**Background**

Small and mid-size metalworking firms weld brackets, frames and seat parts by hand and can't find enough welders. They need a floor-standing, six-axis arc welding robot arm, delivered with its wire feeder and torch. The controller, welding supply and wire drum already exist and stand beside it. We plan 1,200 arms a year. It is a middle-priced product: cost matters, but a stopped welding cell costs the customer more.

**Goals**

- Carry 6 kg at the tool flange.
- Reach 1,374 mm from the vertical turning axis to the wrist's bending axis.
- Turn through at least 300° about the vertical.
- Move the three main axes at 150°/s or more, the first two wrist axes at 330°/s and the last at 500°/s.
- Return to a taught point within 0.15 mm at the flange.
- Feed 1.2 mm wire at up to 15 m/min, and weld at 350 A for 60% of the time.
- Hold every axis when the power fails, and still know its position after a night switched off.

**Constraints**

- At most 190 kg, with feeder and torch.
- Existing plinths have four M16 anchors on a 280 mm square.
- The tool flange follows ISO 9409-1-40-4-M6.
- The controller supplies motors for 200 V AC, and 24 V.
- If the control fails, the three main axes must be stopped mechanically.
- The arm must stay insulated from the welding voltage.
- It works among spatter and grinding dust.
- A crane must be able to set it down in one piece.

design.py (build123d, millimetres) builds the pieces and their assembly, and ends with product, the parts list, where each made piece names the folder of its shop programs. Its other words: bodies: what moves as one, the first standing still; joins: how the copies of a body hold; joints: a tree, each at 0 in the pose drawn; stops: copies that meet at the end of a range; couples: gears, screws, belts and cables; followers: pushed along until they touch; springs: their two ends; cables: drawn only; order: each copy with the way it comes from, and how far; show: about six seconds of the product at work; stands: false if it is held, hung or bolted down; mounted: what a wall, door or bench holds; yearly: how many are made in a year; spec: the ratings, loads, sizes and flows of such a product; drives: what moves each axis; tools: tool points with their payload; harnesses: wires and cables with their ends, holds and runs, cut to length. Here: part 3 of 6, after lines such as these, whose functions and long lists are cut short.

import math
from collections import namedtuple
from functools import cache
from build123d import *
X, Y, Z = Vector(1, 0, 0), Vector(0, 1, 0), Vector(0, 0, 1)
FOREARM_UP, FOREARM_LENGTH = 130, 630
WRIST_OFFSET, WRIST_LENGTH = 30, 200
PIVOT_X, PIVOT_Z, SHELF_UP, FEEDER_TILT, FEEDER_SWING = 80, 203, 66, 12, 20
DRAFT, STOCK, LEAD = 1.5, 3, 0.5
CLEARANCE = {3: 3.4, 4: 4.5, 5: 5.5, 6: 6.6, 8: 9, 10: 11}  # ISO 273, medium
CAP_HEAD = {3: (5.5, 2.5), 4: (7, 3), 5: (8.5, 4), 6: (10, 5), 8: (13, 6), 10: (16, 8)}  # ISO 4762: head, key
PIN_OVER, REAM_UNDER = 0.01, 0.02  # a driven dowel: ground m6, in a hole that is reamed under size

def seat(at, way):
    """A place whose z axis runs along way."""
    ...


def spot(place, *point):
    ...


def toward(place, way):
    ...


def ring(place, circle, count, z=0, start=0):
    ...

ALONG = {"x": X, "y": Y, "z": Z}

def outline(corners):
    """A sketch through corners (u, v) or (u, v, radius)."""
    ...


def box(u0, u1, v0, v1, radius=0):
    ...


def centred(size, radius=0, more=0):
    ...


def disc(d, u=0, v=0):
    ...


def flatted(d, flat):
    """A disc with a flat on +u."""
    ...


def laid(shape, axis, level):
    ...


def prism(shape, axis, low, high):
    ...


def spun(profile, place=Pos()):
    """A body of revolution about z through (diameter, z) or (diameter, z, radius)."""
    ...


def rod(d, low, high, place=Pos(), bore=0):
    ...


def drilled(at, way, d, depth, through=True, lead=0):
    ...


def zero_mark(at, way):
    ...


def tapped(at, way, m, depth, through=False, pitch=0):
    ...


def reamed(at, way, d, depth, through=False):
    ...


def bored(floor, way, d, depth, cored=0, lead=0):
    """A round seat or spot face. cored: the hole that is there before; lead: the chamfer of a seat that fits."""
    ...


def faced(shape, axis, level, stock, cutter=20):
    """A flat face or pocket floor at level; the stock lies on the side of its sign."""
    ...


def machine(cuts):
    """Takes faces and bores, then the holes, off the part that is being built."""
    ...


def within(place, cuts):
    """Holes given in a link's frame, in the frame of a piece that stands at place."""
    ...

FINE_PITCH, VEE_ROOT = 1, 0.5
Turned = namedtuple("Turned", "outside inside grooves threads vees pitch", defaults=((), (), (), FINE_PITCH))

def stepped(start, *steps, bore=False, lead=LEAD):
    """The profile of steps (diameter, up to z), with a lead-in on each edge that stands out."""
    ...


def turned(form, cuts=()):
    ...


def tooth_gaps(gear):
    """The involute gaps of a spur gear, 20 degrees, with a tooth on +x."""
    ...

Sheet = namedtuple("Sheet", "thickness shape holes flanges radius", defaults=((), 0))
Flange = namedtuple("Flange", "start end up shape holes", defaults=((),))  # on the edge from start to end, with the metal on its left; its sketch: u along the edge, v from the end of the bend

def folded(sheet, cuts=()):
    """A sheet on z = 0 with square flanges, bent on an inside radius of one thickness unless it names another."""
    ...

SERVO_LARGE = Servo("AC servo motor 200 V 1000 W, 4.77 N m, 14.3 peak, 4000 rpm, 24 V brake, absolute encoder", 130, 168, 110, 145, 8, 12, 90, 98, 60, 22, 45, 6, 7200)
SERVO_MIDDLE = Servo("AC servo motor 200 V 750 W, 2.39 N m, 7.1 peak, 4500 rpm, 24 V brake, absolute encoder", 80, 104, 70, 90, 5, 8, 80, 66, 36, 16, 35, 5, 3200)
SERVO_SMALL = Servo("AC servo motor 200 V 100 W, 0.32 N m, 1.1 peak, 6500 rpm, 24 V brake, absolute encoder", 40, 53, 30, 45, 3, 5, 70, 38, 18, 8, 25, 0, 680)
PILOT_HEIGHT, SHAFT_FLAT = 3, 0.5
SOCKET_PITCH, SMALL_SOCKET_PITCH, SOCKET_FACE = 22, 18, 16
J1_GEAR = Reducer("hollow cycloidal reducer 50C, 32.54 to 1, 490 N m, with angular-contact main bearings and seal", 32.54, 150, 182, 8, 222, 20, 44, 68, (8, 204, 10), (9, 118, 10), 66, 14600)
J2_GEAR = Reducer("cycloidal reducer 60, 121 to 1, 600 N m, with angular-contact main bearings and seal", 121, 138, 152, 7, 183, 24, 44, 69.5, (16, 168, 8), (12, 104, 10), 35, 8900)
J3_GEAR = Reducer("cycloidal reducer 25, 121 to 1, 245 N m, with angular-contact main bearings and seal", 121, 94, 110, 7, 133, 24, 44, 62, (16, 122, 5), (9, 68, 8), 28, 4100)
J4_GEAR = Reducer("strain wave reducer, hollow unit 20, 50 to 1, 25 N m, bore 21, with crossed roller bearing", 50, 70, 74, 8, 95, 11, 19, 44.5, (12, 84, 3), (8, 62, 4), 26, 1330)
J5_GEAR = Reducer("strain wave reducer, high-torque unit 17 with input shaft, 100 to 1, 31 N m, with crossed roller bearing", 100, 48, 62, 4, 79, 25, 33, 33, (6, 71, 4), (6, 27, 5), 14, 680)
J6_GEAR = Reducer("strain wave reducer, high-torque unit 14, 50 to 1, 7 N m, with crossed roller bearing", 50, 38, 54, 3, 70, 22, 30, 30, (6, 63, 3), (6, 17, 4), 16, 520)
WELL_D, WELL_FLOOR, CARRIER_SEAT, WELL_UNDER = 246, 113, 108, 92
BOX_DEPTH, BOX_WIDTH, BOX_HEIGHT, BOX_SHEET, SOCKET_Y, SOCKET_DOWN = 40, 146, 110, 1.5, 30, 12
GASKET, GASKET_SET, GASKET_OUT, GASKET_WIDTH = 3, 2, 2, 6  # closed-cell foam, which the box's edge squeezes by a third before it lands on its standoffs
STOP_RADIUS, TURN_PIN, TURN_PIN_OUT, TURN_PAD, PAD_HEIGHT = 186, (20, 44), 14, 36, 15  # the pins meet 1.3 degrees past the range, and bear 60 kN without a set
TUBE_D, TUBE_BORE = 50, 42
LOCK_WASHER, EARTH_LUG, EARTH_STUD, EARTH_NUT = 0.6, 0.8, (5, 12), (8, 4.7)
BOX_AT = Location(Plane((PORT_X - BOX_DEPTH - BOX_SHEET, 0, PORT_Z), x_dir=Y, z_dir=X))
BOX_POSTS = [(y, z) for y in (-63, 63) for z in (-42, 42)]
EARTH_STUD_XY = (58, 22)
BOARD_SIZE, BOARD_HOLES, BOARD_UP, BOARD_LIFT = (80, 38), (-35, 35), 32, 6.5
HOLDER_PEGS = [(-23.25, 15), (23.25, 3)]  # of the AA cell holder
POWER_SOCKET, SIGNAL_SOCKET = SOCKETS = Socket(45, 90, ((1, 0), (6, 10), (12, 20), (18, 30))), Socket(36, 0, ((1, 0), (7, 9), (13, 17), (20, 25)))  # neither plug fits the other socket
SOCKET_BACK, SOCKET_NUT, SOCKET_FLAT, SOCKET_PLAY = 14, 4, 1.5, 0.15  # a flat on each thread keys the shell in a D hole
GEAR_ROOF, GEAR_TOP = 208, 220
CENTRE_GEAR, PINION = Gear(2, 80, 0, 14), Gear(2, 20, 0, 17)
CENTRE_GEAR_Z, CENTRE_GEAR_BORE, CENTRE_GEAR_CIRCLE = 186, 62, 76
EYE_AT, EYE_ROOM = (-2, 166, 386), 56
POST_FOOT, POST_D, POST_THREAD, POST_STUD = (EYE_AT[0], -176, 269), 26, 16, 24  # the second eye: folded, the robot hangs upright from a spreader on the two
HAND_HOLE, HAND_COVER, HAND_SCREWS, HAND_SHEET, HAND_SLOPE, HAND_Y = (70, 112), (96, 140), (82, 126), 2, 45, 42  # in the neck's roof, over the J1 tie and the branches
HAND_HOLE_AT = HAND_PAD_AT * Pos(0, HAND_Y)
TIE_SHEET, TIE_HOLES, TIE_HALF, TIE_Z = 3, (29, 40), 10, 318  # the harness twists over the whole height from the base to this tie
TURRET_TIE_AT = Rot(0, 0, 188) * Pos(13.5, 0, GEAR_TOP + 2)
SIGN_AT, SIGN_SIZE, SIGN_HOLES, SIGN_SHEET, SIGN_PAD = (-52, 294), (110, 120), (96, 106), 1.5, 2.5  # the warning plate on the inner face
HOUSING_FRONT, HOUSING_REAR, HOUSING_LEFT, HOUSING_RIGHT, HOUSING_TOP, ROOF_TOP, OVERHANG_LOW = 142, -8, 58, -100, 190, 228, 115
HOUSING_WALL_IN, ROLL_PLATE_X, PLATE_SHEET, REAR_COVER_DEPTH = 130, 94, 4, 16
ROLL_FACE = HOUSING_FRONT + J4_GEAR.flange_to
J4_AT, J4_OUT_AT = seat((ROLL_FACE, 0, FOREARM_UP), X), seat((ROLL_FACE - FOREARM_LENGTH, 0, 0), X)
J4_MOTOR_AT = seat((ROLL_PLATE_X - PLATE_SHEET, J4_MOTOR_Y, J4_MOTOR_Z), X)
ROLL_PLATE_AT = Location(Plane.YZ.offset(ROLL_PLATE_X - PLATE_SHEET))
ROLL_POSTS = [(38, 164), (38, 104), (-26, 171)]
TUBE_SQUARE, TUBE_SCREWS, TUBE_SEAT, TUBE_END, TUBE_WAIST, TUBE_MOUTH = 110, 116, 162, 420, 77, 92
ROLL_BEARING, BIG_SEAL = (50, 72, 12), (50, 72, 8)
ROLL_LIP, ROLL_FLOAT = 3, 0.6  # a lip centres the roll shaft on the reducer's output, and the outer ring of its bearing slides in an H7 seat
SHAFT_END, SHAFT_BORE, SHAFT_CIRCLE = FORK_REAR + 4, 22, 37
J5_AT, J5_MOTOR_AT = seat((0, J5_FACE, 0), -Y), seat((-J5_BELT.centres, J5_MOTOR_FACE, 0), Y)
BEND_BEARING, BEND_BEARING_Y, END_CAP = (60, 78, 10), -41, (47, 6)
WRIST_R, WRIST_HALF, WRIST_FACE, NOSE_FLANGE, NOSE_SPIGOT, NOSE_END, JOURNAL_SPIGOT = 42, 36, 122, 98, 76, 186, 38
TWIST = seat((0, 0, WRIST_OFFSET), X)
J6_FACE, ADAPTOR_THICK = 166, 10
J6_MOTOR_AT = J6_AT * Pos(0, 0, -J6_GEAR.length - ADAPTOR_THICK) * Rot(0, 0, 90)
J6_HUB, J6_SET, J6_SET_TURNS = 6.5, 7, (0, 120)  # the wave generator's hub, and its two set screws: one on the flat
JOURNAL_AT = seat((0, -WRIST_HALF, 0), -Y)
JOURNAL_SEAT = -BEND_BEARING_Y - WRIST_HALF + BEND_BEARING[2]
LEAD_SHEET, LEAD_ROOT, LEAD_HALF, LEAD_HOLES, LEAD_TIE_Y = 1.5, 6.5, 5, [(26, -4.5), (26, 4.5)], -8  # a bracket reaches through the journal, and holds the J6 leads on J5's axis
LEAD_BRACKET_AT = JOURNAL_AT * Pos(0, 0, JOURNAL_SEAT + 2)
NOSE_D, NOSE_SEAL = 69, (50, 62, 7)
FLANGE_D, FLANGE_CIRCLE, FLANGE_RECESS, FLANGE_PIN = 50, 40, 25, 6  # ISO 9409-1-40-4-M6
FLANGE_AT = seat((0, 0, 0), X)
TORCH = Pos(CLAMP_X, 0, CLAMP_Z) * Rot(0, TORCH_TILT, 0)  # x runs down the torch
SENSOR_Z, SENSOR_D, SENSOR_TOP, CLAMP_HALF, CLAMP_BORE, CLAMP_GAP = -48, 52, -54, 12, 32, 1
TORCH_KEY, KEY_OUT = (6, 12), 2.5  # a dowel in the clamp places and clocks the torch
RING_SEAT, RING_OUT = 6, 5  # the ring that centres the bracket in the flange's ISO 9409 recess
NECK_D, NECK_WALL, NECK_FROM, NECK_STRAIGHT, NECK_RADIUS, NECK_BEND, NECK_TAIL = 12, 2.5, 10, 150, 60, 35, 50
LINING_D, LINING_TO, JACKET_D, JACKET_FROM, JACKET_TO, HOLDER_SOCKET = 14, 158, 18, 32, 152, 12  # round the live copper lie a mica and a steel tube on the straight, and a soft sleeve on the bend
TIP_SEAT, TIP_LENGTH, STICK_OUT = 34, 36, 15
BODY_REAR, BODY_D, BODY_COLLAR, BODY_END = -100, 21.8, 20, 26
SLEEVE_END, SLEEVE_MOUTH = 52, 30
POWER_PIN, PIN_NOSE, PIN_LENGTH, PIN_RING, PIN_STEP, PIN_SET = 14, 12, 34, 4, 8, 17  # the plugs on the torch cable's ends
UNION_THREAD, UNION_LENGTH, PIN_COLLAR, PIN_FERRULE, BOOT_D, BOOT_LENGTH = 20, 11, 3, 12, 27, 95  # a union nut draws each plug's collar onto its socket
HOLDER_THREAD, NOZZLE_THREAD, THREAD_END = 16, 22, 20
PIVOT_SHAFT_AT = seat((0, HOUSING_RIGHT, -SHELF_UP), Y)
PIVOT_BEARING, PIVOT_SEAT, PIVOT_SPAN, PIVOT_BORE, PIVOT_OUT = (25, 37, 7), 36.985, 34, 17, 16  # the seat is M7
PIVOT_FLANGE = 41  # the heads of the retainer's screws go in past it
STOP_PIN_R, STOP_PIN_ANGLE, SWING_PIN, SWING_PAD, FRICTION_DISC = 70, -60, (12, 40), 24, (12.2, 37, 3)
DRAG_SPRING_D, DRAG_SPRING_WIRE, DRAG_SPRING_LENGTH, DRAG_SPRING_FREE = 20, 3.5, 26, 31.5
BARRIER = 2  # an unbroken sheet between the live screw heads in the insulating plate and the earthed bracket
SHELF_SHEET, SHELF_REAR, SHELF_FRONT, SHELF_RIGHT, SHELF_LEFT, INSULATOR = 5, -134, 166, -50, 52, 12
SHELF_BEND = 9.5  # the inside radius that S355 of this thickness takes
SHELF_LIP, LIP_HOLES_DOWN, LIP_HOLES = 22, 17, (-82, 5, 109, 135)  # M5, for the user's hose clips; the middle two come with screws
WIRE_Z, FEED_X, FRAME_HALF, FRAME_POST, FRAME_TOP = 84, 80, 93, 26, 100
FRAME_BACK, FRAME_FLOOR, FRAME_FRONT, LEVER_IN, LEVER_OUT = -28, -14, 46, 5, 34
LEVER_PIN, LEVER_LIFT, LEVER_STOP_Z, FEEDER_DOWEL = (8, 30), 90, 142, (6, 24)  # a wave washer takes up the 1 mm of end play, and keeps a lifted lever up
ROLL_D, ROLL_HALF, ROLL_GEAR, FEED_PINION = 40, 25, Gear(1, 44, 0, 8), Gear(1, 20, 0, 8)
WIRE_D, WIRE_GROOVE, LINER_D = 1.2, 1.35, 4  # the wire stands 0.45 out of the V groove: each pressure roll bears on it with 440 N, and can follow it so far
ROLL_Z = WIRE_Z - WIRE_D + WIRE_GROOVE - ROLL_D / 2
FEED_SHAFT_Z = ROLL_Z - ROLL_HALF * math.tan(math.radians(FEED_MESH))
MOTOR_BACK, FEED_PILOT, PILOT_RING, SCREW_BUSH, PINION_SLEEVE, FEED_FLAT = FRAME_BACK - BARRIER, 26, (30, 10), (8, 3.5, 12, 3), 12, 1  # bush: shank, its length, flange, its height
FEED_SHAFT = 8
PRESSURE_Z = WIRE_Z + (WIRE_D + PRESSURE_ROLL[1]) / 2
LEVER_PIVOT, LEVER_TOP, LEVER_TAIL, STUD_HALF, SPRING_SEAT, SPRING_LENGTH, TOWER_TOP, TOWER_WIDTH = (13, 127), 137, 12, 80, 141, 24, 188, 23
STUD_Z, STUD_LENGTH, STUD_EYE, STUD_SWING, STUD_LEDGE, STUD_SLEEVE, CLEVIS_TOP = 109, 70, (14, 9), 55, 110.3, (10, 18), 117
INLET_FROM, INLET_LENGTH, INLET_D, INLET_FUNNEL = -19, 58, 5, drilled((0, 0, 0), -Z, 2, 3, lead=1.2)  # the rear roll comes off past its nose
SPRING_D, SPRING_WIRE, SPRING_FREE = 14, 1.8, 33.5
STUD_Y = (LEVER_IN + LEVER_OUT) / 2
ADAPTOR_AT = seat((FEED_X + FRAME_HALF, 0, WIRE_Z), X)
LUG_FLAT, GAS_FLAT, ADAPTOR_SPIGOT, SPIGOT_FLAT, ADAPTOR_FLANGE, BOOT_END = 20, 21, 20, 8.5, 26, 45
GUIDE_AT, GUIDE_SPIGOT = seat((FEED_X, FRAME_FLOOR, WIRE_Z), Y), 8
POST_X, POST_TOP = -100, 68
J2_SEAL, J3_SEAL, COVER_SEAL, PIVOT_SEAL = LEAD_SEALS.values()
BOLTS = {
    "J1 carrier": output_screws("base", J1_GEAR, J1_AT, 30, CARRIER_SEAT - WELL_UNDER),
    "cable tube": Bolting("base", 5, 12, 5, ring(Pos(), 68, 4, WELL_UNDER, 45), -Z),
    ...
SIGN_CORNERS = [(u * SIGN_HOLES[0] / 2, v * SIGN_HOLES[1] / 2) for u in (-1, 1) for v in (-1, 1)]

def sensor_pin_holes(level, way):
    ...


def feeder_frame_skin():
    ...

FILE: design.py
def feeder_frame_cuts():
    slot = STUD_EYE[1] / 2 + 0.7
    whole = box(FEED_X - FRAME_HALF - 14, FEED_X + FRAME_HALF + 18, -6, 167)
    return [
        faced(whole, "y", FRAME_BACK, -STOCK), faced(whole, "y", FRAME_FRONT, STOCK),
        faced(box(FEED_X - 36, FEED_X + 36, 108, 162), "y", LEVER_IN, STOCK),
        faced(box(FEED_X - 54, FEED_X + 54, 28, 116, 10), "y", FRAME_FLOOR, 6),
        *[faced(box(FEED_X + x - 17, FEED_X + x + 17, 100, 168, 10), "y", FRAME_FLOOR, STOCK) for x in (-42, 42)],
        *[faced(box(*sorted(FEED_X + side * (STUD_HALF + x) for x in ends), STUD_Y - slot, STUD_Y + slot, 4), "z", floor, CLEVIS_TOP - floor, 8) for side in (-1, 1) for ends, floor in (((-18, 10.5), FRAME_TOP + 1), ((0, 24), STUD_LEDGE))],
        faced(box(FEED_X - FRAME_HALF - 14, FEED_X + FRAME_HALF + 18, FRAME_BACK - 14, FRAME_FRONT + 14), "z", INSULATOR, -5),
        faced(box(FRAME_BACK - 14, FRAME_FRONT + 14, -2, CLEVIS_TOP + 14), "x", FEED_X + FRAME_HALF, 5),
        faced(box(FRAME_BACK - 6, FRAME_FRONT + 6, 24, 30.5), "x", FEED_X + FRAME_HALF - 1, 2, 6),  # groove over the foot
        bored((FEED_X, FRAME_FLOOR + 3, FEED_SHAFT_Z), -Y, PILOT_RING[0], FRAME_FLOOR + 3 - FRAME_BACK, lead=LEAD),
        bored(spot(ADAPTOR_AT, 0, 0, -FRAME_POST - 3), X, ADAPTOR_SPIGOT, FRAME_POST + 3, lead=LEAD),
        tapped(spot(ADAPTOR_AT, CLEVIS_TOP - 0.5 - WIRE_Z, 0, -FRAME_POST / 2), Z, 5, CLEVIS_TOP - WIRE_Z - ADAPTOR_SPIGOT / 2, through=True),
        reamed((FEED_X, FRAME_BACK, WIRE_Z), -Y, GUIDE_SPIGOT, FRAME_FLOOR - FRAME_BACK + 2, through=True),
        drilled((FEED_X - FRAME_HALF, 0, WIRE_Z), -X, INLET_D + 0.1, FRAME_POST + 3),
        *[tapped((FEED_X + side * ROLL_HALF, FRAME_BACK, ROLL_Z), -Y, 8, FRAME_FLOOR - FRAME_BACK + 2, through=True) for side in (-1, 1)],
        *[tapped((FEED_X + side * LEVER_PIVOT[0], LEVER_IN, LEVER_PIVOT[1]), Y, 6, 13) for side in (-1, 1)],
        *[reamed((FEED_X + side * STUD_HALF, LEVER_OUT, STUD_Z), Y, FEEDER_DOWEL[0] - REAM_UNDER, FEEDER_DOWEL[1] + 1) for side in (-1, 1)],
        reamed((FEED_X, LEVER_IN, LEVER_STOP_Z), Y, FEEDER_DOWEL[0] - REAM_UNDER, FEEDER_DOWEL[1] / 2),
        *[drilled((x, FRAME_BACK, z), -Y, SCREW_BUSH[0], FRAME_FLOOR - FRAME_BACK + 2) for x, _, z in BOLTS["feed motor"].points],
        *[cut for name in ("frame", "valve", "guard") for cut in BOLTS[name].taps()],
    ]


def make_feeder_frame():
    with BuildPart() as frame:
        add(feeder_frame_skin())
        machine(feeder_frame_cuts())
    return frame.part


# ---------------------------------------------------------------- turned pieces, each about its own z
SLIP, TIGHT = 0.04, 0.04
CORD, GROOVE_DEPTH, GROOVE_WIDTH = 2, 1.5, 2.65  # O-rings, squeezed by a quarter
TUBE_RING_Z = (WELL_UNDER + CARRIER_SEAT) / 2
CABLE_TUBE = Turned(stepped(WELL_UNDER - 5, (80, WELL_UNDER), (TUBE_D - SLIP, GEAR_TOP)), stepped(WELL_UNDER - 5, (TUBE_BORE, GEAR_TOP), bore=True, lead=2),
                    [(TUBE_D - 2 * GROOVE_DEPTH, TUBE_RING_Z - GROOVE_WIDTH / 2, GROOVE_WIDTH)])
CENTRE_GEAR_BLANK = Turned(stepped(0, (CENTRE_GEAR.module * (CENTRE_GEAR.teeth + 2), CENTRE_GEAR.high)), stepped(0, (CENTRE_GEAR_BORE, CENTRE_GEAR.high), bore=True))
CENTRE_GEAR_AT = Pos(0, 0, CENTRE_GEAR_Z)
CENTRE_GEAR_HOLES = within(CENTRE_GEAR_AT, BOLTS["centre gear"].holes())
PINION_HUB, PINION_SET = 34, 24
PINION_BLANK = Turned(stepped(0, (PINION.module * (PINION.teeth + 2), PINION.high), (PINION_HUB, 30)), stepped(0, (SERVO_MIDDLE.shaft, 30), bore=True))
PINION_KEYWAY = SERVO_MIDDLE.shaft / 2 + 2.3  # DIN 6885
PINION_HOLES = [tapped((0, PINION_HUB / 2, PINION_SET), Y, 5, 10, through=True)]
ROLL_LENGTH, ROLL_SEAT = SHAFT_END + FOREARM_LENGTH - ROLL_FACE, TUBE_END - BIG_SEAL[2] - ROLL_BEARING[2] - ROLL_FLOAT - ROLL_FACE
ROLL_SHAFT = Turned(stepped(-ROLL_LIP, (J4_GEAR.out_d + 5, 7), (36, ROLL_SEAT - 30))[:-1] + [(55, ROLL_SEAT - 5)] + stepped(0, (55, ROLL_SEAT), (ROLL_BEARING[0], ROLL_LENGTH))[2:],
                    stepped(-ROLL_LIP, (J4_GEAR.out_d, 0), (28, 2), bore=True)[:3] + stepped(0, (28, 2), (SHAFT_BORE, ROLL_LENGTH), bore=True, lead=1))
GUARD_SET = 15
ROLL_SHAFT_HOLES = within(J4_OUT_AT, [drilled(p, -X, CLEARANCE[4], 7) for p in BOLTS["J4 output"].points] + BOLTS["fork"].taps()) + [tapped((18, 0, GUARD_SET), X, 3, 7.5, through=True)]
GUARD_TUBE = Turned(stepped(-62, (19, 4), (SHAFT_BORE + 2 * TIGHT, 20)), stepped(-62, (15, 20), bore=True))
JOURNAL_FLOAT = 0.4  # the journal centres itself in its bearing before it is screwed tight
BEND_JOURNAL = Turned(stepped(-4, (JOURNAL_SPIGOT - JOURNAL_FLOAT, 0), (BEND_BEARING[0], JOURNAL_SEAT), (64, JOURNAL_SEAT + 2)), stepped(-4, (30, JOURNAL_SEAT + 2), bore=True, lead=2))
BEND_JOURNAL_HOLES = within(JOURNAL_AT, BOLTS["journal"].holes(5) + BOLTS["lead bracket"].taps())
J6_SEAT, NOSE_RIM = J6_FACE - J6_GEAR.flange_from, WRIST_FACE + BOLTS["nose"].grip
WRIST_NOSE = Turned(stepped(WRIST_FACE - 3, (NOSE_SPIGOT - SLIP, WRIST_FACE), (NOSE_FLANGE, NOSE_RIM)) + [(80, NOSE_RIM), (80, 146), (72, 172), (NOSE_D, 173.5), (NOSE_D, NOSE_END - 1), (NOSE_D - 2, NOSE_END)],
                    stepped(WRIST_FACE - 3, (J6_GEAR.flange_d, J6_SEAT), (J6_GEAR.body_d + 1, NOSE_END - NOSE_SEAL[2]), (NOSE_SEAL[1], NOSE_END), bore=True))
WRIST_NOSE_HOLES = within(TWIST, BOLTS["J6 case"].taps() + [drilled(p, -X, CLEARANCE[4], BOLTS["nose"].grip) for p in BOLTS["nose"].points]) + [zero_mark((NOSE_D / 2, 0, NOSE_END - 4), X)]
TWIST_ADAPTOR = Turned(stepped(0, (J6_GEAR.flange_d - SLIP, ADAPTOR_THICK)), stepped(0, (SERVO_SMALL.pilot, ADAPTOR_THICK), bore=True))
TWIST_ADAPTOR_HOLES = within(J6_MOTOR_AT, [drilled(p, -X, CLEARANCE[3], ADAPTOR_THICK) for p in BOLTS["J6 case"].heads()] + BOLTS["J6 motor"].taps(ADAPTOR_THICK))
J6_SETS_AT = [Rot(0, 0, turn) * seat((0, 0, J6_SET), X) for turn in J6_SET_TURNS]
TWIST_KEY_HOLES = [drilled(spot(place, 0, 0, J6_GEAR.flange_d / 2), toward(place, Z), 3.4, (J6_GEAR.flange_d - SERVO_SMALL.pilot) / 2) for place in J6_SETS_AT]
FLANGE_FOOT = J6_FACE - WRIST_LENGTH
FLANGE_WEB = FLANGE_FOOT + BOLTS["J6 output"].grip
TOOL_FLANGE = Turned(stepped(FLANGE_FOOT - 2, (FLANGE_D - SLIP / 2, 0), lead=1),
                     stepped(FLANGE_FOOT - 2, (J6_GEAR.out_d, 0), bore=True)[:2] + [(J6_GEAR.out_d, FLANGE_FOOT), (8, FLANGE_FOOT), (8, FLANGE_WEB), (FLANGE_RECESS, FLANGE_WEB), (FLANGE_RECESS, -LEAD), (FLANGE_RECESS + 2 * LEAD, 0)])
TOOL_FLANGE_HOLES = within(FLANGE_AT, [drilled(p, -X, CLEARANCE[4], 10) for p in BOLTS["J6 output"].points] + BOLTS["holder"].taps() + [reamed((0, 0, FLANGE_CIRCLE / 2), X, FLANGE_PIN, 7)])
TOOL_FLANGE_MARK = zero_mark((FLANGE_D / 2, 0, NOSE_END - WRIST_LENGTH + 2.5), X)
PIVOT_SHAFT = Turned(stepped(-PIVOT_OUT, (PIVOT_FLANGE, -8), (28, 0), (PIVOT_BEARING[0], PIVOT_SPAN + 5)), stepped(-PIVOT_OUT, (PIVOT_BORE, PIVOT_SPAN + 5), bore=True, lead=1), [(23.9, PIVOT_SPAN, 1.3)])  # DIN 471 groove
PIVOT_SHAFT_HOLES = within(PIVOT_SHAFT_AT, BOLTS["pivot"].taps(PIVOT_OUT - 8))
PIVOT_SPACER = Turned(stepped(PIVOT_BEARING[2], (28.5, PIVOT_SPAN - PIVOT_BEARING[2]), lead=0.3), stepped(PIVOT_BEARING[2], (25.2, PIVOT_SPAN - PIVOT_BEARING[2]), bore=True, lead=0.3))
ROLL_PLAY, ROLL_WIDTH = 0.2, 19.6
FEED_ROLL = Turned(stepped(0, (ROLL_GEAR.teeth + 2, ROLL_GEAR.high), (ROLL_D, ROLL_WIDTH)), stepped(0, (14, ROLL_WIDTH), bore=True), vees=[(ROLL_D - 2 * WIRE_GROOVE, -FRAME_FLOOR - ROLL_PLAY)])
FEED_HUB, FEED_HUB_END, FEED_SET = 17, 19, 14
FEED_PINION_BLANK = Turned(stepped(0, (FEED_PINION.teeth + 2, FEED_PINION.high), (FEED_HUB, FEED_HUB_END)), stepped(0, (PINION_SLEEVE, FEED_HUB_END), bore=True))
FEED_PINION_HOLES = [tapped((FEED_HUB / 2, 0, FEED_SET), X, 4, 3.5, through=True)]
SLEEVE_BLANK = Turned(stepped(-2, (FEED_HUB, 0), (PINION_SLEEVE + TIGHT, FEED_HUB_END + 2), lead=0.3), [(FEED_SHAFT - 2 * FEED_FLAT, z) for z in (-2, FEED_HUB_END + 2)])
SLEEVE_HOLES = [drilled((PINION_SLEEVE / 2, 0, FEED_SET), X, 4.1, 4)]
PILOT_INSULATOR = Turned(stepped(0, (PILOT_RING[0] + TIGHT, PILOT_RING[1])), stepped(0, (FEED_PILOT, PILOT_RING[1]), bore=True))
PRESSURE_NUT = Turned(stepped(0, (16, 40), lead=1), [(0, 0), (0, 40)])
PRESSURE_NUT_HOLES = [tapped((0, 0, 0), -Z, 6, 18)]
CENTRE_GUIDE = Turned(stepped(-12, (GUIDE_SPIGOT + TIGHT, 0), (12, 19)), [(0, -12), (0, 19)])
CENTRE_GUIDE_HOLES = [drilled((-6, 0, -FRAME_FLOOR), -X, 2, 12, lead=2)]
PIN_SOCKET = [(PIN_NOSE, 0), (PIN_NOSE, PIN_STEP), (POWER_PIN, PIN_STEP + 2), (POWER_PIN, PIN_LENGTH - LEAD), (POWER_PIN + 2 * LEAD, PIN_LENGTH)]  # the O-ring passes clear of the set screw's hole
ADAPTOR_END = ADAPTOR_FLANGE + PIN_LENGTH
TORCH_ADAPTOR = Turned(stepped(-46, (8, -FRAME_POST + 2), (ADAPTOR_SPIGOT - 2 * SLIP, 0), (45, ADAPTOR_FLANGE), (28, ADAPTOR_END - UNION_LENGTH), (UNION_THREAD, ADAPTOR_END)),
                       [(LINER_D + 0.2, -46), (LINER_D + 0.2, -18), (8, -18), (8, ADAPTOR_FLANGE), *[(d, ADAPTOR_FLANGE + z) for d, z in PIN_SOCKET]],
                       [(UNION_THREAD - 1.5, ADAPTOR_END - UNION_LENGTH, 2)], [(UNION_THREAD, ADAPTOR_END, ADAPTOR_END - UNION_LENGTH + 1.6, False)])
TORCH_ADAPTOR_HOLES = [faced(box(-30, 30, -10, 36), "y", LUG_FLAT, 3), tapped((0, LUG_FLAT, 13), Y, 8, 10), bored((GAS_FLAT, 0, 13), X, 17, 2), tapped((GAS_FLAT, 0, 13), X, 5, 7), drilled((GAS_FLAT, 0, 13), X, 3, GAS_FLAT - 3.5),
                       bored((SPIGOT_FLAT, 0, -FRAME_POST / 2), X, 8, 2), tapped((14, 0, ADAPTOR_FLANGE + PIN_SET), X, 5, 7.5, through=True)]
TORCH_SLEEVE = Turned(stepped(-60, (CLAMP_BORE, CLAMP_HALF + 0.5), (38, SLEEVE_END)), [(23, -60), (22, -59.5), (22, BODY_COLLAR), (SLEEVE_MOUTH, BODY_COLLAR), (SLEEVE_MOUTH, SLEEVE_END - LEAD), (SLEEVE_MOUTH + 1, SLEEVE_END)])
TORCH_SLEEVE_HOLES = [bored((KEY_OUT + 0.3 - CLAMP_BORE / 2, 0, 0), -X, TORCH_KEY[0] + 0.03, KEY_OUT + 0.3, lead=0.3)]
NECK_BUSH = Turned(stepped(BODY_END, (SLEEVE_MOUTH + 2 * TIGHT, SLEEVE_END)), stepped(BODY_END, (JACKET_D + 0.05, SLEEVE_END), bore=True, lead=0.3))  # at this length a bore of 13.6 would pass the bend
CENTRING_RING = Turned(stepped(-RING_OUT, (FLANGE_RECESS - SLIP / 2, LEAD))[:-1] + stepped(LEAD, (FLANGE_RECESS + TIGHT, RING_SEAT))[1:], stepped(-RING_OUT, (16, RING_SEAT), bore=True))
TURN_STOP_PIN = Turned(stepped(0, (TURN_PIN[0] + TIGHT, TURN_PIN[1]), lead=1), [(0, 0), (0, TURN_PIN[1])])
POST_HEIGHT = EYE_AT[2] - POST_FOOT[2]
LIFTING_POST = Turned(stepped(-POST_STUD, (POST_THREAD, 0), (POST_D, POST_HEIGHT), lead=1), [(0, -POST_STUD), (0, POST_HEIGHT)], [(POST_THREAD - 2.3, -3, 3)], [(POST_THREAD, -POST_STUD, -2.4, False)], pitch=1.5)
LIFTING_POST_HOLES = [tapped((0, 0, POST_HEIGHT), Z, 12, 24), drilled((POST_D / 2, 0, POST_HEIGHT - 45), X, 8, POST_D)]  # a tommy bar tightens it
TORCH_BODY = Turned(stepped(BODY_REAR, (UNION_THREAD, BODY_REAR + UNION_LENGTH), (BODY_D, -CLAMP_HALF - 4))[:-1] + stepped(-CLAMP_HALF - 2, (22 + 2 * TIGHT, BODY_COLLAR), (27, BODY_END))[1:],  # the clamp squeezes the sleeve onto it
                    [*[(d, BODY_REAR + PIN_LENGTH - z) for d, z in PIN_SOCKET[::-1]], (10, BODY_REAR + PIN_LENGTH), (10, NECK_FROM),
                     (NECK_D + 0.1, NECK_FROM), (NECK_D + 0.1, BODY_END - LEAD), (NECK_D + 1.1, BODY_END)],
                    [(UNION_THREAD - 1.5, BODY_REAR + UNION_LENGTH - 2, 2)], [(UNION_THREAD, BODY_REAR, BODY_REAR + UNION_LENGTH - 1.6, False)])
TORCH_BODY_HOLES = [tapped((BODY_D / 2, 0, BODY_REAR + PIN_LENGTH - PIN_SET), X, 4, 4.5, through=True)]
TIP_HOLDER = Turned(stepped(-HOLDER_SOCKET, (19, 2), (HOLDER_THREAD, THREAD_END), (11, TIP_SEAT)), stepped(-HOLDER_SOCKET, (NECK_D, 0), bore=True, lead=0.15)[:2] + [(NECK_D, 0), (6.5, 0), (6.5, 25), (5, 25), (5, TIP_SEAT)],
                    threads=[(HOLDER_THREAD, TIP_SEAT, 4, False), (NECK_D, -HOLDER_SOCKET, -1.6, True)])  # it seats on the neck's end
TIP_HOLDER_HOLES = [tapped((0, 0, TIP_SEAT), Z, 6, 9, through=True), *[drilled(way * 5.5 + Z * 23, way, 2, 11) for way in (X, Y)]]
TIP_HOLDER_FLATS = [faced(box(-16, 16, -HOLDER_SOCKET - 6, -3), "y", 8.5 * side, side, 8) for side in (-1, 1)]
GAS_NOZZLE = Turned([(24.4, 4), (25, 4.3), (25, 46), (19, 72)], [(22.4, 4), (22.4, 7), (NOZZLE_THREAD, 7), (NOZZLE_THREAD, THREAD_END + 1), (NOZZLE_THREAD - FINE_PITCH, THREAD_END + 1), (NOZZLE_THREAD - FINE_PITCH, 26), (19, 28), (19, 42), (16, 50), (16, 72)],
                    threads=[(NOZZLE_THREAD, 4, THREAD_END + 1, True)])


def make_cable_tube():
    return turned(CABLE_TUBE, BOLTS["cable tube"].holes())


def make_centre_gear():
    with BuildPart() as gear:
        add(turned(CENTRE_GEAR_BLANK, CENTRE_GEAR_HOLES))
        add(tooth_gaps(CENTRE_GEAR), mode=Mode.SUBTRACT)
    return gear.part


def make_turn_pinion():
    with BuildPart() as pinion:
        add(turned(PINION_BLANK, PINION_HOLES))
        add(prism(box(0, PINION_KEYWAY, -SERVO_MIDDLE.key / 2, SERVO_MIDDLE.key / 2), "z", 0, 30), mode=Mode.SUBTRACT)
        add(tooth_gaps(PINION), mode=Mode.SUBTRACT)
    return pinion.part


def make_roll_shaft():
    return turned(ROLL_SHAFT, ROLL_SHAFT_HOLES)


def make_guard_tube():
    return turned(GUARD_TUBE)


def make_bend_journal():
    return turned(BEND_JOURNAL, BEND_JOURNAL_HOLES)


def make_wrist_nose():
    return turned(WRIST_NOSE, WRIST_NOSE_HOLES)


def make_twist_adaptor():
    return turned(TWIST_ADAPTOR, TWIST_ADAPTOR_HOLES + TWIST_KEY_HOLES)


def make_tool_flange():
    return turned(TOOL_FLANGE, [*TOOL_FLANGE_HOLES, TOOL_FLANGE_MARK])


def make_pivot_shaft():
    return turned(PIVOT_SHAFT, PIVOT_SHAFT_HOLES)


def make_pivot_spacer():
    return turned(PIVOT_SPACER)


def make_feed_roll():
    with BuildPart() as roll:
        add(turned(FEED_ROLL))
        add(tooth_gaps(ROLL_GEAR), mode=Mode.SUBTRACT)
    return roll.part


def make_feed_pinion():
    with BuildPart() as pinion:
        add(turned(FEED_PINION_BLANK, FEED_PINION_HOLES))
        add(tooth_gaps(FEED_PINION), mode=Mode.SUBTRACT)
    return pinion.part


def feed_shaft_section(less=0):
    """The feed motor's shaft, with its flat and eased edges."""
    section = flatted(FEED_SHAFT - less, FEED_FLAT)
    return section.fillet_2d(2, [v for v in section.vertices() if v.X > 0])


def make_pinion_sleeve():
    with BuildPart() as sleeve:
        add(turned(SLEEVE_BLANK, SLEEVE_HOLES))
        add(prism(feed_shaft_section(), "z", *[z for _, z in SLEEVE_BLANK.inside]), mode=Mode.SUBTRACT)
    return sleeve.part


def make_pilot_insulator():
    return turned(PILOT_INSULATOR)


def make_pressure_nut():
    return turned(PRESSURE_NUT, PRESSURE_NUT_HOLES)


def make_centre_guide():
    return turned(CENTRE_GUIDE, CENTRE_GUIDE_HOLES)


def make_torch_adaptor():
    return turned(TORCH_ADAPTOR, TORCH_ADAPTOR_HOLES)


def make_torch_sleeve():
    return turned(TORCH_SLEEVE, TORCH_SLEEVE_HOLES)


def make_torch_body():
    return turned(TORCH_BODY, TORCH_BODY_HOLES)


def make_tip_holder():
    return turned(TIP_HOLDER, TIP_HOLDER_HOLES + TIP_HOLDER_FLATS)


def make_neck_bush():
    return turned(NECK_BUSH)


def make_centring_ring():
    return turned(CENTRING_RING)


def make_turn_stop_pin():
    return turned(TURN_STOP_PIN)


def make_lifting_post():
    return turned(LIFTING_POST, LIFTING_POST_HOLES)


def make_gas_nozzle():
    return turned(GAS_NOZZLE)


def make_pressure_spring():
    return rod(SPRING_D, 0, SPRING_LENGTH, bore=SPRING_D - 2 * SPRING_WIRE)


def make_friction_spring():
    return rod(DRAG_SPRING_D, 0, DRAG_SPRING_LENGTH, bore=DRAG_SPRING_D - 2 * DRAG_SPRING_WIRE)


def make_inlet_guide():
    with BuildPart() as guide:
        add(rod(INLET_D, 0, INLET_LENGTH))
        machine([INLET_FUNNEL._replace(depth=INLET_LENGTH)])
    return guide.part


def swan_neck(d, bore, start, tail):
    with BuildPart() as neck:
        with BuildLine(Plane.XZ):
            Line((start, 0), (NECK_FROM + NECK_STRAIGHT, 0))
            bend = CenterArc((NECK_FROM + NECK_STRAIGHT, -NECK_RADIUS), NECK_RADIUS, 90, -NECK_BEND)
            PolarLine(bend @ 1, tail, -NECK_BEND)
        with BuildSketch(Plane.YZ.offset(start)):
            Circle(d / 2)
            Circle(bore / 2, mode=Mode.SUBTRACT)
        sweep()
    return neck.part


def make_torch_neck():
    return swan_neck(NECK_D, NECK_D - 2 * NECK_WALL, NECK_FROM, NECK_TAIL)


def make_neck_lining():
    return rod(LINING_D - 0.1, BODY_END, LINING_TO, bore=NECK_D + 0.1)


def make_neck_jacket():
    return rod(JACKET_D, JACKET_FROM, JACKET_TO, bore=LINING_D)


def make_neck_sleeve():
    return joined(swan_neck(JACKET_D, NECK_D, JACKET_TO, NECK_TAIL - HOLDER_SOCKET), less=[rod(LINING_D - 0.1, JACKET_TO, LINING_TO, seat((0, 0, 0), X))])


# ---------------------------------------------------------------- sheet pieces
def slot(width, length, u, v):
    return outline(box(u - length / 2, u + length / 2, v - width / 2, v + width / 2, width / 2))


def motor_face_holes(place, motor, bolts):
    """A motor plate's pilot hole, and its taps."""
    centre = spot(place.inverse(), *motor.position)
    return disc(SERVO_SMALL.pilot + 0.3, centre.X, centre.Y), within(place, bolts.taps(PLATE_SHEET))


BOX_EDGE = BOX_SHEET + BOX_DEPTH - GASKET_SET
BOX_SIDES_AT = [BOX_AT * seat((x, 0, 0), X) for x in (-BOX_WIDTH / 2, BOX_WIDTH / 2 - BOX_SHEET)]


def connector_box_sheet():
    """A channel, into whose ends the sides are welded all round. The seats of the earth stud and the sockets are left bare of paint."""
    u, v = BOX_WIDTH / 2, BOX_HEIGHT / 2 - 2 * BOX_SHEET
    walls = [Flange((side * u, side * v), (-side * u, side * v), 1, box(0, BOX_WIDTH, 0, BOX_EDGE - 2 * BOX_SHEET)) for side in (-1, 1)]
    sockets = [Pos(y, -SOCKET_DOWN) * flatted(s.thread + 2 * SOCKET_PLAY, SOCKET_FLAT) for s, y in zip(SOCKETS, (-SOCKET_Y, SOCKET_Y))]
    holes = [disc(CLEARANCE[5], *p) for p in BOX_POSTS] + [disc(4.2, x, BOARD_UP) for x in BOARD_HOLES] + [disc(EARTH_STUD[0], *EARTH_STUD_XY)]
    return Sheet(BOX_SHEET, box(-u, u, -v, v), holes + sockets, walls)


def make_connector_box():
    return folded(connector_box_sheet())


def box_side_sheet():
    half = BOX_HEIGHT / 2 - BOX_SHEET
    return Sheet(BOX_SHEET, [(BOX_SHEET, -half, BOX_SHEET), (BOX_EDGE, -half), (BOX_EDGE, half), (BOX_SHEET, half, BOX_SHEET)], [])


def make_box_side():
    return folded(box_side_sheet())


def box_gasket_sheet():
    size = (BOX_WIDTH, BOX_HEIGHT)
    return Sheet(GASKET, centred(size, 3, GASKET_OUT), [centred(size, 2, GASKET_OUT - GASKET_WIDTH)])


def make_box_gasket():
    return folded(box_gasket_sheet())


def hand_hole_cover_sheet():
    return Sheet(HAND_SHEET, centred(HAND_COVER, 7), [disc(cut.d, cut.at.X, cut.at.Y) for cut in within(HAND_HOLE_AT, BOLTS["hand cover"].holes())])


def make_hand_hole_cover():
    return folded(hand_hole_cover_sheet())


def tie_leg(half, waist, notch):
    """A strip with a notch in each edge for a cable tie."""
    edge = [(0, 0, 0), (0, waist - 3, 0), (notch, waist - 3, 0), (notch, waist + 3, 0), (0, waist + 3, 0), (0, waist + 5 + notch, 2)]
    return [(2 * half - u, v, r) for u, v, r in edge] + edge[::-1]


def lead_bracket_sheet():
    end, wide, waist = LEAD_HOLES[1][0] + 5, LEAD_HOLES[1][1] + 4.5, LEAD_TIE_Y - LEAD_BRACKET_AT.position.Y - LEAD_SHEET
    edge = [(LEAD_ROOT, LEAD_HALF, 0), (13, LEAD_HALF, 2), (19, wide, 2), (end, wide, 3)]
    return Sheet(LEAD_SHEET, [(u, -v, r) for u, v, r in edge] + edge[::-1], [disc(CLEARANCE[3], *p) for p in LEAD_HOLES],
                 [Flange((LEAD_ROOT, LEAD_HALF), (LEAD_ROOT, -LEAD_HALF), -1, tie_leg(LEAD_HALF, waist, 1.5))])


def make_lead_bracket():
    return folded(lead_bracket_sheet())


def tie_bracket_sheet():
    end, waist = TIE_HOLES[1] + 7, TIE_Z - TURRET_TIE_AT.position.Z - 2 * TIE_SHEET
    return Sheet(TIE_SHEET, [(0, -TIE_HALF), (end, -TIE_HALF, 3), (end, TIE_HALF, 3), (0, TIE_HALF)], [disc(CLEARANCE[4], x) for x in TIE_HOLES],
                 [Flange((0, TIE_HALF), (0, -TIE_HALF), 1, tie_leg(TIE_HALF, waist, 3))])


def make_tie_bracket():
    return folded(tie_bracket_sheet())


ROLL_PILOT, ROLL_PLATE_TAPS = motor_face_holes(ROLL_PLATE_AT, J4_MOTOR_AT, BOLTS["J4 motor"])
BEND_PILOT, BEND_PLATE_TAPS = motor_face_holes(J5_MOTOR_AT, J5_MOTOR_AT, BOLTS["J5 motor"])
TIE_EDGE = FOREARM_UP + 13


def roll_motor_plate_sheet():
    shape = [(-88, 125, 9), (-14, 125, 3), (-14, TIE_EDGE, 2), (14, TIE_EDGE, 2), (14, 96, 4), (47, 96, 10), (47, 178, 13), (-37, 178, 4), (-47, 167, 4), (-88, 167, 9)]
    tie_bridge = Flange((-6, TIE_EDGE), (6, TIE_EDGE), -1, [(0, 0), (12, 0), (12, 22, 3), (0, 22, 3)])
    return Sheet(PLATE_SHEET, shape, [ROLL_PILOT, *[slot(CLEARANCE[4], 8, *p) for p in ROLL_POSTS]], [tie_bridge])


def make_roll_motor_plate():
    return folded(roll_motor_plate_sheet(), ROLL_PLATE_TAPS)


def bend_motor_plate_sheet():
    return Sheet(PLATE_SHEET, box(-22, 22, -39, 39, 7), [BEND_PILOT, *[slot(CLEARANCE[4], 9, 0, v) for v in (-32, 32)]])


def make_bend_motor_plate():
    return folded(bend_motor_plate_sheet(), BEND_PLATE_TAPS)


def warning_plate_sheet():
    half_width, half_height = [side / 2 for side in SIGN_SIZE]
    return Sheet(SIGN_SHEET, box(-half_width, half_width, -half_height, half_height, 4), [disc(CLEARANCE[3], *p) for p in SIGN_CORNERS])


def make_warning_plate():
    return folded(warning_plate_sheet())

def pivot_retainer_sheet():
    return Sheet(BOLTS["retainer"].grip, disc(60), [disc(34), *[disc(CLEARANCE[4], p.X, p.Y) for p in ring(Pos(), 49, 3, 0, 90)]])


def make_pivot_retainer():
    return folded(pivot_retainer_sheet())


def feeder_bracket_sheet():
    heel = SHELF_BEND + SHELF_SHEET
    edge, left, rear, front = HOUSING_RIGHT - PIVOT_OUT + SHELF_BEND, SHELF_LEFT - heel, -30, 55
    drop = SHELF_UP - BARRIER - heel
    pivot = Pos(-rear, drop)
    with BuildSketch() as stop_slot:
        with BuildLine(mode=Mode.PRIVATE):
            swing = CenterArc(pivot.position, STOP_PIN_R, FEEDER_TILT - STOP_PIN_ANGLE + 0.4, FEEDER_SWING - 0.8)
        SlotArc(swing, SWING_PAD + 1)
    leg = Flange((rear, edge), (front, edge), -1, [(0, 0), (front - rear, 0), (front - rear, drop + 26, 25), (72, drop + 88, 22), (8, drop + 92, 22), (0, drop + 12, 25)],
                 [pivot * disc(PIVOT_SEAL.hole), stop_slot.face(), *[disc(CLEARANCE[4], p.X, p.Y) for p in ring(pivot, 34, 6)]])
    lip = Flange((SHELF_FRONT, left), (SHELF_REAR, left), -1, [(0, 0), (SHELF_FRONT - SHELF_REAR, 0), (SHELF_FRONT - SHELF_REAR, SHELF_LIP - heel, 7), (0, SHELF_LIP - heel, 7)])
    shelf = [(SHELF_REAR, SHELF_RIGHT, 10), (rear - 15, SHELF_RIGHT, 12), (rear, edge), (front, edge), (front + 15, SHELF_RIGHT, 12), (SHELF_FRONT, SHELF_RIGHT, 10), (SHELF_FRONT, left), (SHELF_REAR, left)]
    return Sheet(SHELF_SHEET, shelf, [], [lip, leg], SHELF_BEND)


SHELF_AT = Pos(0, 0, -BARRIER - SHELF_SHEET)
SHELF_TAPS = within(SHELF_AT, [cut for name in ("insulator", "saddle feeder", "saddle leg") for cut in BOLTS[name].taps(SHELF_SHEET)])
SHELF_TAPS += [tapped((x, SHELF_LEFT, SHELF_SHEET - LIP_HOLES_DOWN), Y, 5, SHELF_SHEET, through=True) for x in LIP_HOLES]


def make_feeder_bracket():
    return folded(feeder_bracket_sheet(), SHELF_TAPS)


GUARD_AT = Location(Plane((FEED_X, FRAME_FRONT, 0), x_dir=-X, z_dir=Y))


def roll_guard_sheet():
    half, lid, low, top = FRAME_HALF - 5, FRAME_HALF - FRAME_POST - 3, 30, 98
    return Sheet(BOLTS["guard"].grip, [(-half, low), (half, low), (half, top, 4), (-half, top, 4)], [disc(CLEARANCE[4], FEED_X - x, z) for x, _, z in BOLTS["guard"].points],
                 [Flange((-half, low), (half, low), 1, [(0, 0), (2 * half, 0), (2 * half, 6, 3), (0, 6, 3)]), Flange((lid, top), (-lid, top), -1,
                  [(0, 0), (2 * lid, 0), (2 * lid, 54, 3), (2 * lid - 12, 54, 3), (2 * lid - 12, 8.5, 3), (12, 8.5, 3), (12, 54, 3), (0, 54, 3)])])


def make_roll_guard():
    return folded(roll_guard_sheet())


# ---------------------------------------------------------------- pieces milled from plate
Block = namedtuple("Block", "shape axis low high cuts")


def milled(block):
    with BuildPart() as piece:
        extrude(laid(block.shape, block.axis, block.low), amount=block.high - block.low, dir=ALONG[block.axis])
        machine(block.cuts)
    return piece.part


def torch_clamp_block():
    shape = outline([(-29, -CLAMP_GAP, 1), (-29, SENSOR_Z - 29, 28), (29, SENSOR_Z - 29, 28), (29, -CLAMP_GAP, 1)]) - disc(CLAMP_BORE)
    key = reamed((0, 0, -CLAMP_BORE / 2), Z, TORCH_KEY[0] - REAM_UNDER, TORCH_KEY[1] - KEY_OUT)
    return Block(shape.face(), "x", -CLAMP_HALF, CLAMP_HALF, within(TORCH, BOLTS["sensor foot"].holes(8) + sensor_pin_holes(-CLAMP_HALF, -X) + BOLTS["clamp"].taps()) + [key])


def make_torch_clamp():
    return milled(torch_clamp_block())


def clamp_cap_block():
    shape = outline([(-29, CLAMP_GAP, 1), (29, CLAMP_GAP, 1), (29, 19, 1), (14, 19, 7), (9, 23, 5), (-9, 23, 5), (-14, 19, 7), (-29, 19, 1)]) - disc(CLAMP_BORE)
    return Block(shape.face(), "x", -CLAMP_HALF, CLAMP_HALF, within(TORCH, BOLTS["clamp"].holes()))


def make_clamp_cap():
    return milled(clamp_cap_block())


def pressure_lever_block():
    half, fork, end, low = (LEVER_OUT - LEVER_IN) / 2, STUD_SLEEVE[0] / 2 + 0.3, STUD_HALF + LEVER_TAIL, LEVER_PIVOT[1]
    shape = [(2, LEVER_TOP, 9), (2, 118, 9), (15, 88, 9), (38, 88, 9), (52, low, 8), (end, low, 2), (end, LEVER_TOP, 4)]
    return Block(shape, "y", -half, half, [reamed((LEVER_PIVOT[0], half, LEVER_PIVOT[1]), Y, LEVER_PIN[0], 2 * half, through=True), tapped((ROLL_HALF, half, PRESSURE_Z), Y, 8, 2 * half, through=True),
                                           faced(box(STUD_HALF - STUD_SLEEVE[0] / 2 - 0.1, end + 8, -fork, fork, 4), "z", low - 1, LEVER_TOP - low + 1, 8)])


def spring_cup_block():
    shape = [(10, LEVER_TOP, 3), (16, LEVER_TOP + 18, 8), (16, TOWER_TOP, 4), (-16, TOWER_TOP, 4), (-16, LEVER_TOP + 18, 8), (-10, LEVER_TOP, 3)]
    return Block(shape, "y", -TOWER_WIDTH / 2, TOWER_WIDTH / 2, [bored((0, 0, SPRING_SEAT), Z, 17, TOWER_TOP - SPRING_SEAT), drilled((0, 0, LEVER_TOP), -Z, 6.2, SPRING_SEAT - LEVER_TOP),
                                                                 drilled((16, 0, SPRING_SEAT + SPRING_LENGTH), X, 5, 8)])  # the nut's edge shows in this hole at the usual pressure


def make_spring_cup():
    return milled(spring_cup_block())


def make_pressure_lever():
    return milled(pressure_lever_block())


def insulating_plate_block():
    return Block(box(SHELF_REAR + 2, FEED_X + FRAME_HALF, SHELF_RIGHT, FRAME_FRONT, 6), "z", 0, INSULATOR, BOLTS["insulator"].holes(2) + BOLTS["frame"].holes(8) + BOLTS["post"].holes(8) + BOLTS["saddle shelf"].taps(INSULATOR))


def make_insulating_plate():
    return milled(insulating_plate_block())


def insulating_sheet():
    return Sheet(BARRIER, insulating_plate_block().shape, [disc(CLEARANCE[5], x, y) for x, y, _ in BOLTS["insulator"].points])


def make_insulating_sheet():
    return folded(insulating_sheet())


MOTOR_INSULATOR_AT = Location(Plane.XZ.offset(-FRAME_BACK))


def motor_insulator_sheet():
    holes = [disc(CLEARANCE[5], x, z) for name in ("feed motor", "valve") for x, _, z in BOLTS[name].points]
    return Sheet(BARRIER, box(FEED_X - 42, FEED_X + FRAME_HALF, INSULATOR + 2, 112, 6), [disc(PILOT_RING[0] + 0.4, FEED_X, FEED_SHAFT_Z), *holes])


def make_motor_insulator():
    return folded(motor_insulator_sheet())


def inlet_post_block():
    return Block(box(POST_X - 30, POST_X + 30, -12, 42, 3), "z", INSULATOR, POST_TOP, BOLTS["post"].taps() + BOLTS["straightener"].taps())


def make_inlet_post():
    return milled(inlet_post_block())


def make_battery_board():
    with BuildPart() as board:
        with BuildSketch():
            Rectangle(*BOARD_SIZE)
            with Locations(*[(x, 0) for x in BOARD_HOLES]):
                Circle(1.6, mode=Mode.SUBTRACT)
            with Locations(*HOLDER_PEGS):
                Circle(1.3, mode=Mode.SUBTRACT)
        extrude(amount=1.6)
    return board.part


# ---------------------------------------------------------------- bought: servo motors, with the flange face on z = 0 and the shaft along +z
def joined(*bodies, less=()):
    with BuildPart() as unit:
        for body in bodies:
            add(body)
        for body in less:
            add(body, mode=Mode.SUBTRACT)
    return unit.part


def bolt_holes(d, circle, count, low, high, start=0):
    return [rod(d, low, high, Pos(p)) for p in ring(Pos(), circle, count, 0, start)]


def servo_body(s, low, high, scalloped_to):
    half, reach = s.square / 2, CAP_HEAD[s.m][0] / 2 + 0.5
    with BuildPart() as body:
        add(prism(box(-half, half, -half, half), "z", low, high))
        add(rod(s.corner, low, high), mode=Mode.INTERSECT)
        add([Rot(0, 0, turn) * prism(box(s.circle / 2 - reach, s.corner, -reach, reach, reach), "z", low, scalloped_to) for turn in range(45, 360, 90)], mode=Mode.SUBTRACT)
        if s is SERVO_MIDDLE:  # grooves beside the corners
            add([Rot(0, 0, turn) * prism(box(half - 1.5, half, v - 1.5, v + 1.5), "z", low, scalloped_to) for turn in range(0, 360, 90) for v in (-22, 22)], mode=Mode.SUBTRACT)
    return body.part


def brake_from(s):
    return -round(0.7 * s.body)


@cache
def make_stator(s):
    return joined(servo_body(s, brake_from(s), 0, -s.flange), rod(s.pilot - SLIP, 0, PILOT_HEIGHT),
                  less=[rod(s.shaft + 0.1, -s.body, PILOT_HEIGHT), rod(s.square / 2 + 1, brake_from(s) + 4, -s.flange), bolt_holes(CLEARANCE[s.m], s.circle, 4, -s.flange, 0, 45)])


@cache
def make_brake(s):
    return joined(servo_body(s, -s.body, brake_from(s), brake_from(s)), less=[rod(s.shaft + 0.1, -s.body, 0), rod(0.7 * s.square + 1, brake_from(s) - 6.3, brake_from(s) - 2.7)])


def socket_mouths(s):
    """Where the power and the encoder plug go in, and the way they come out."""
    if s is SERVO_SMALL:
        return [(0, side * SMALL_SOCKET_PITCH / 2, -s.body - s.cap_length) for side in (-1, 1)], -Z
    return [(-s.square / 2 - 12, side * SOCKET_PITCH / 2, SOCKET_FACE - s.body - s.cap_length) for side in (-1, 1)], Z


@cache
def make_encoder(s):
    end, plate = -s.body - s.cap_length, -s.body - 6
    cap = spun([(0, -s.body), (s.cap, -s.body), (s.cap - 2, end, s.cap / 9), (0, end)])
    room = [rod(s.shaft + 0.1, plate, -s.body), rod(s.cap / 2 + 2, plate - 5, plate)]
    if s is SERVO_SMALL:
        return joined(cap, less=room)
    base = rod(s.square - 6, plate, -s.body) if s is SERVO_LARGE else servo_body(s, plate, -s.body, -s.body)
    heads = bolt_holes(s.m, s.cap + 12, 4, plate - 3, plate, 32)
    return joined(cap, base, heads, prism(box(-s.square / 2 - 21, 0, 2 - SOCKET_PITCH, SOCKET_PITCH - 2, 3), "z", end + 2, end + SOCKET_FACE), less=room)


@cache
def make_rotor(s):
    body = [rod(s.shaft, -s.body - 9, s.shaft_length), rod(s.square / 2, brake_from(s) + 4.3, -s.flange - 0.3), rod(0.7 * s.square, brake_from(s) - 6, brake_from(s) - 3), rod(s.cap / 2, -s.body - 9, -s.body - 8)]
    if not s.key:
        return joined(*body, less=[prism(box(s.shaft / 2 - SHAFT_FLAT, s.shaft, -s.shaft, s.shaft), "z", 4, s.shaft_length)])
    return joined(*body, prism(box(0, s.shaft / 2 + 2, -s.key / 2, s.key / 2), "z", 8, s.shaft_length - 2), less=[rod(6, s.shaft_length - 14, s.shaft_length)])


# ---------------------------------------------------------------- bought: reducers, with the output face on z = 0, looking along +z
RUNNING_GAP = 0.8
FACE_RING = {J1_GEAR: 80, J2_GEAR: 44, J3_GEAR: 44}  # bore of the O-ring on a carrier, inside its bolt circle


@cache
def make_o_ring(bore):
    with BuildPart() as o_ring:
        Torus((bore + CORD) / 2, CORD / 2)
    return o_ring.part


def ring_groove(d, z):
    return rod(d + 1, z - GROOVE_WIDTH / 2, z + GROOVE_WIDTH / 2, bore=d - 2 * GROOVE_DEPTH)


def case_ring_at(g):
    return Pos(0, 0, -g.flange_to - 3)


def case_ring(g):
    return case_ring_at(g) * make_o_ring(g.body_d - 2 * GROOVE_DEPTH)


def face_ring(g):
    return Pos(0, 0, -GROOVE_DEPTH / 2) * make_o_ring(FACE_RING[g])


def make_reducer_case(g):
    count, circle, m = g.case
    return joined(rod(g.body_d - SLIP * round(g.body_d / 60), -g.length, -g.front), rod(g.flange_d - SLIP, -g.flange_to, -g.flange_from),
                  less=[rod(g.out_d + RUNNING_GAP, 5.7 - g.length, 0), rod(g.out_d + 6 + RUNNING_GAP, -g.front - 10.1, -g.front - 3.9), rod(g.hub + RUNNING_GAP, -g.length, 0), bolt_holes(CLEARANCE[m], circle, count, -g.length, 0, 180 / count),
                        *([ring_groove(g.body_d, case_ring_at(g).position.Z)] if g in FACE_RING else [])])


def output_thread(g):
    return {J3_GEAR: 18, J4_GEAR: 6}.get(g, 2 * g.out[2])


def make_reducer_output(g):
    count, circle, m = g.out
    closed = g in (J5_GEAR, J6_GEAR)
    return joined(spun([(0, 0), (g.out_d - 1, 0), (g.out_d - SLIP, -LEAD), (g.out_d - SLIP, 6 - g.length), (0, 6 - g.length)]), rod(g.out_d + 6, -g.front - 10, -g.front - 4),
                  less=[rod(g.hub + RUNNING_GAP, -g.length, -11.6 if closed else 0), bolt_holes(m, circle, count, -output_thread(g), 0),
                        *([rod(FACE_RING[g] + 2 * GROOVE_WIDTH, -GROOVE_DEPTH, 0, bore=FACE_RING[g])] if g in FACE_RING else [])])


CENTRE_SEAT = CARRIER_SEAT - CENTRE_GEAR_Z


def make_j1_input():
    return joined(rod(J1_GEAR.hub, CENTRE_SEAT, -30), rod(90, CENTRE_SEAT, -J1_GEAR.length - 0.4), rod(CENTRE_GEAR_BORE - SLIP, CENTRE_SEAT - 6, CENTRE_SEAT),
                  less=[rod(TUBE_D + 4, CENTRE_SEAT - 6, 0), bolt_holes(5, CENTRE_GEAR_CIRCLE, 6, CENTRE_SEAT, CENTRE_SEAT + 8)])
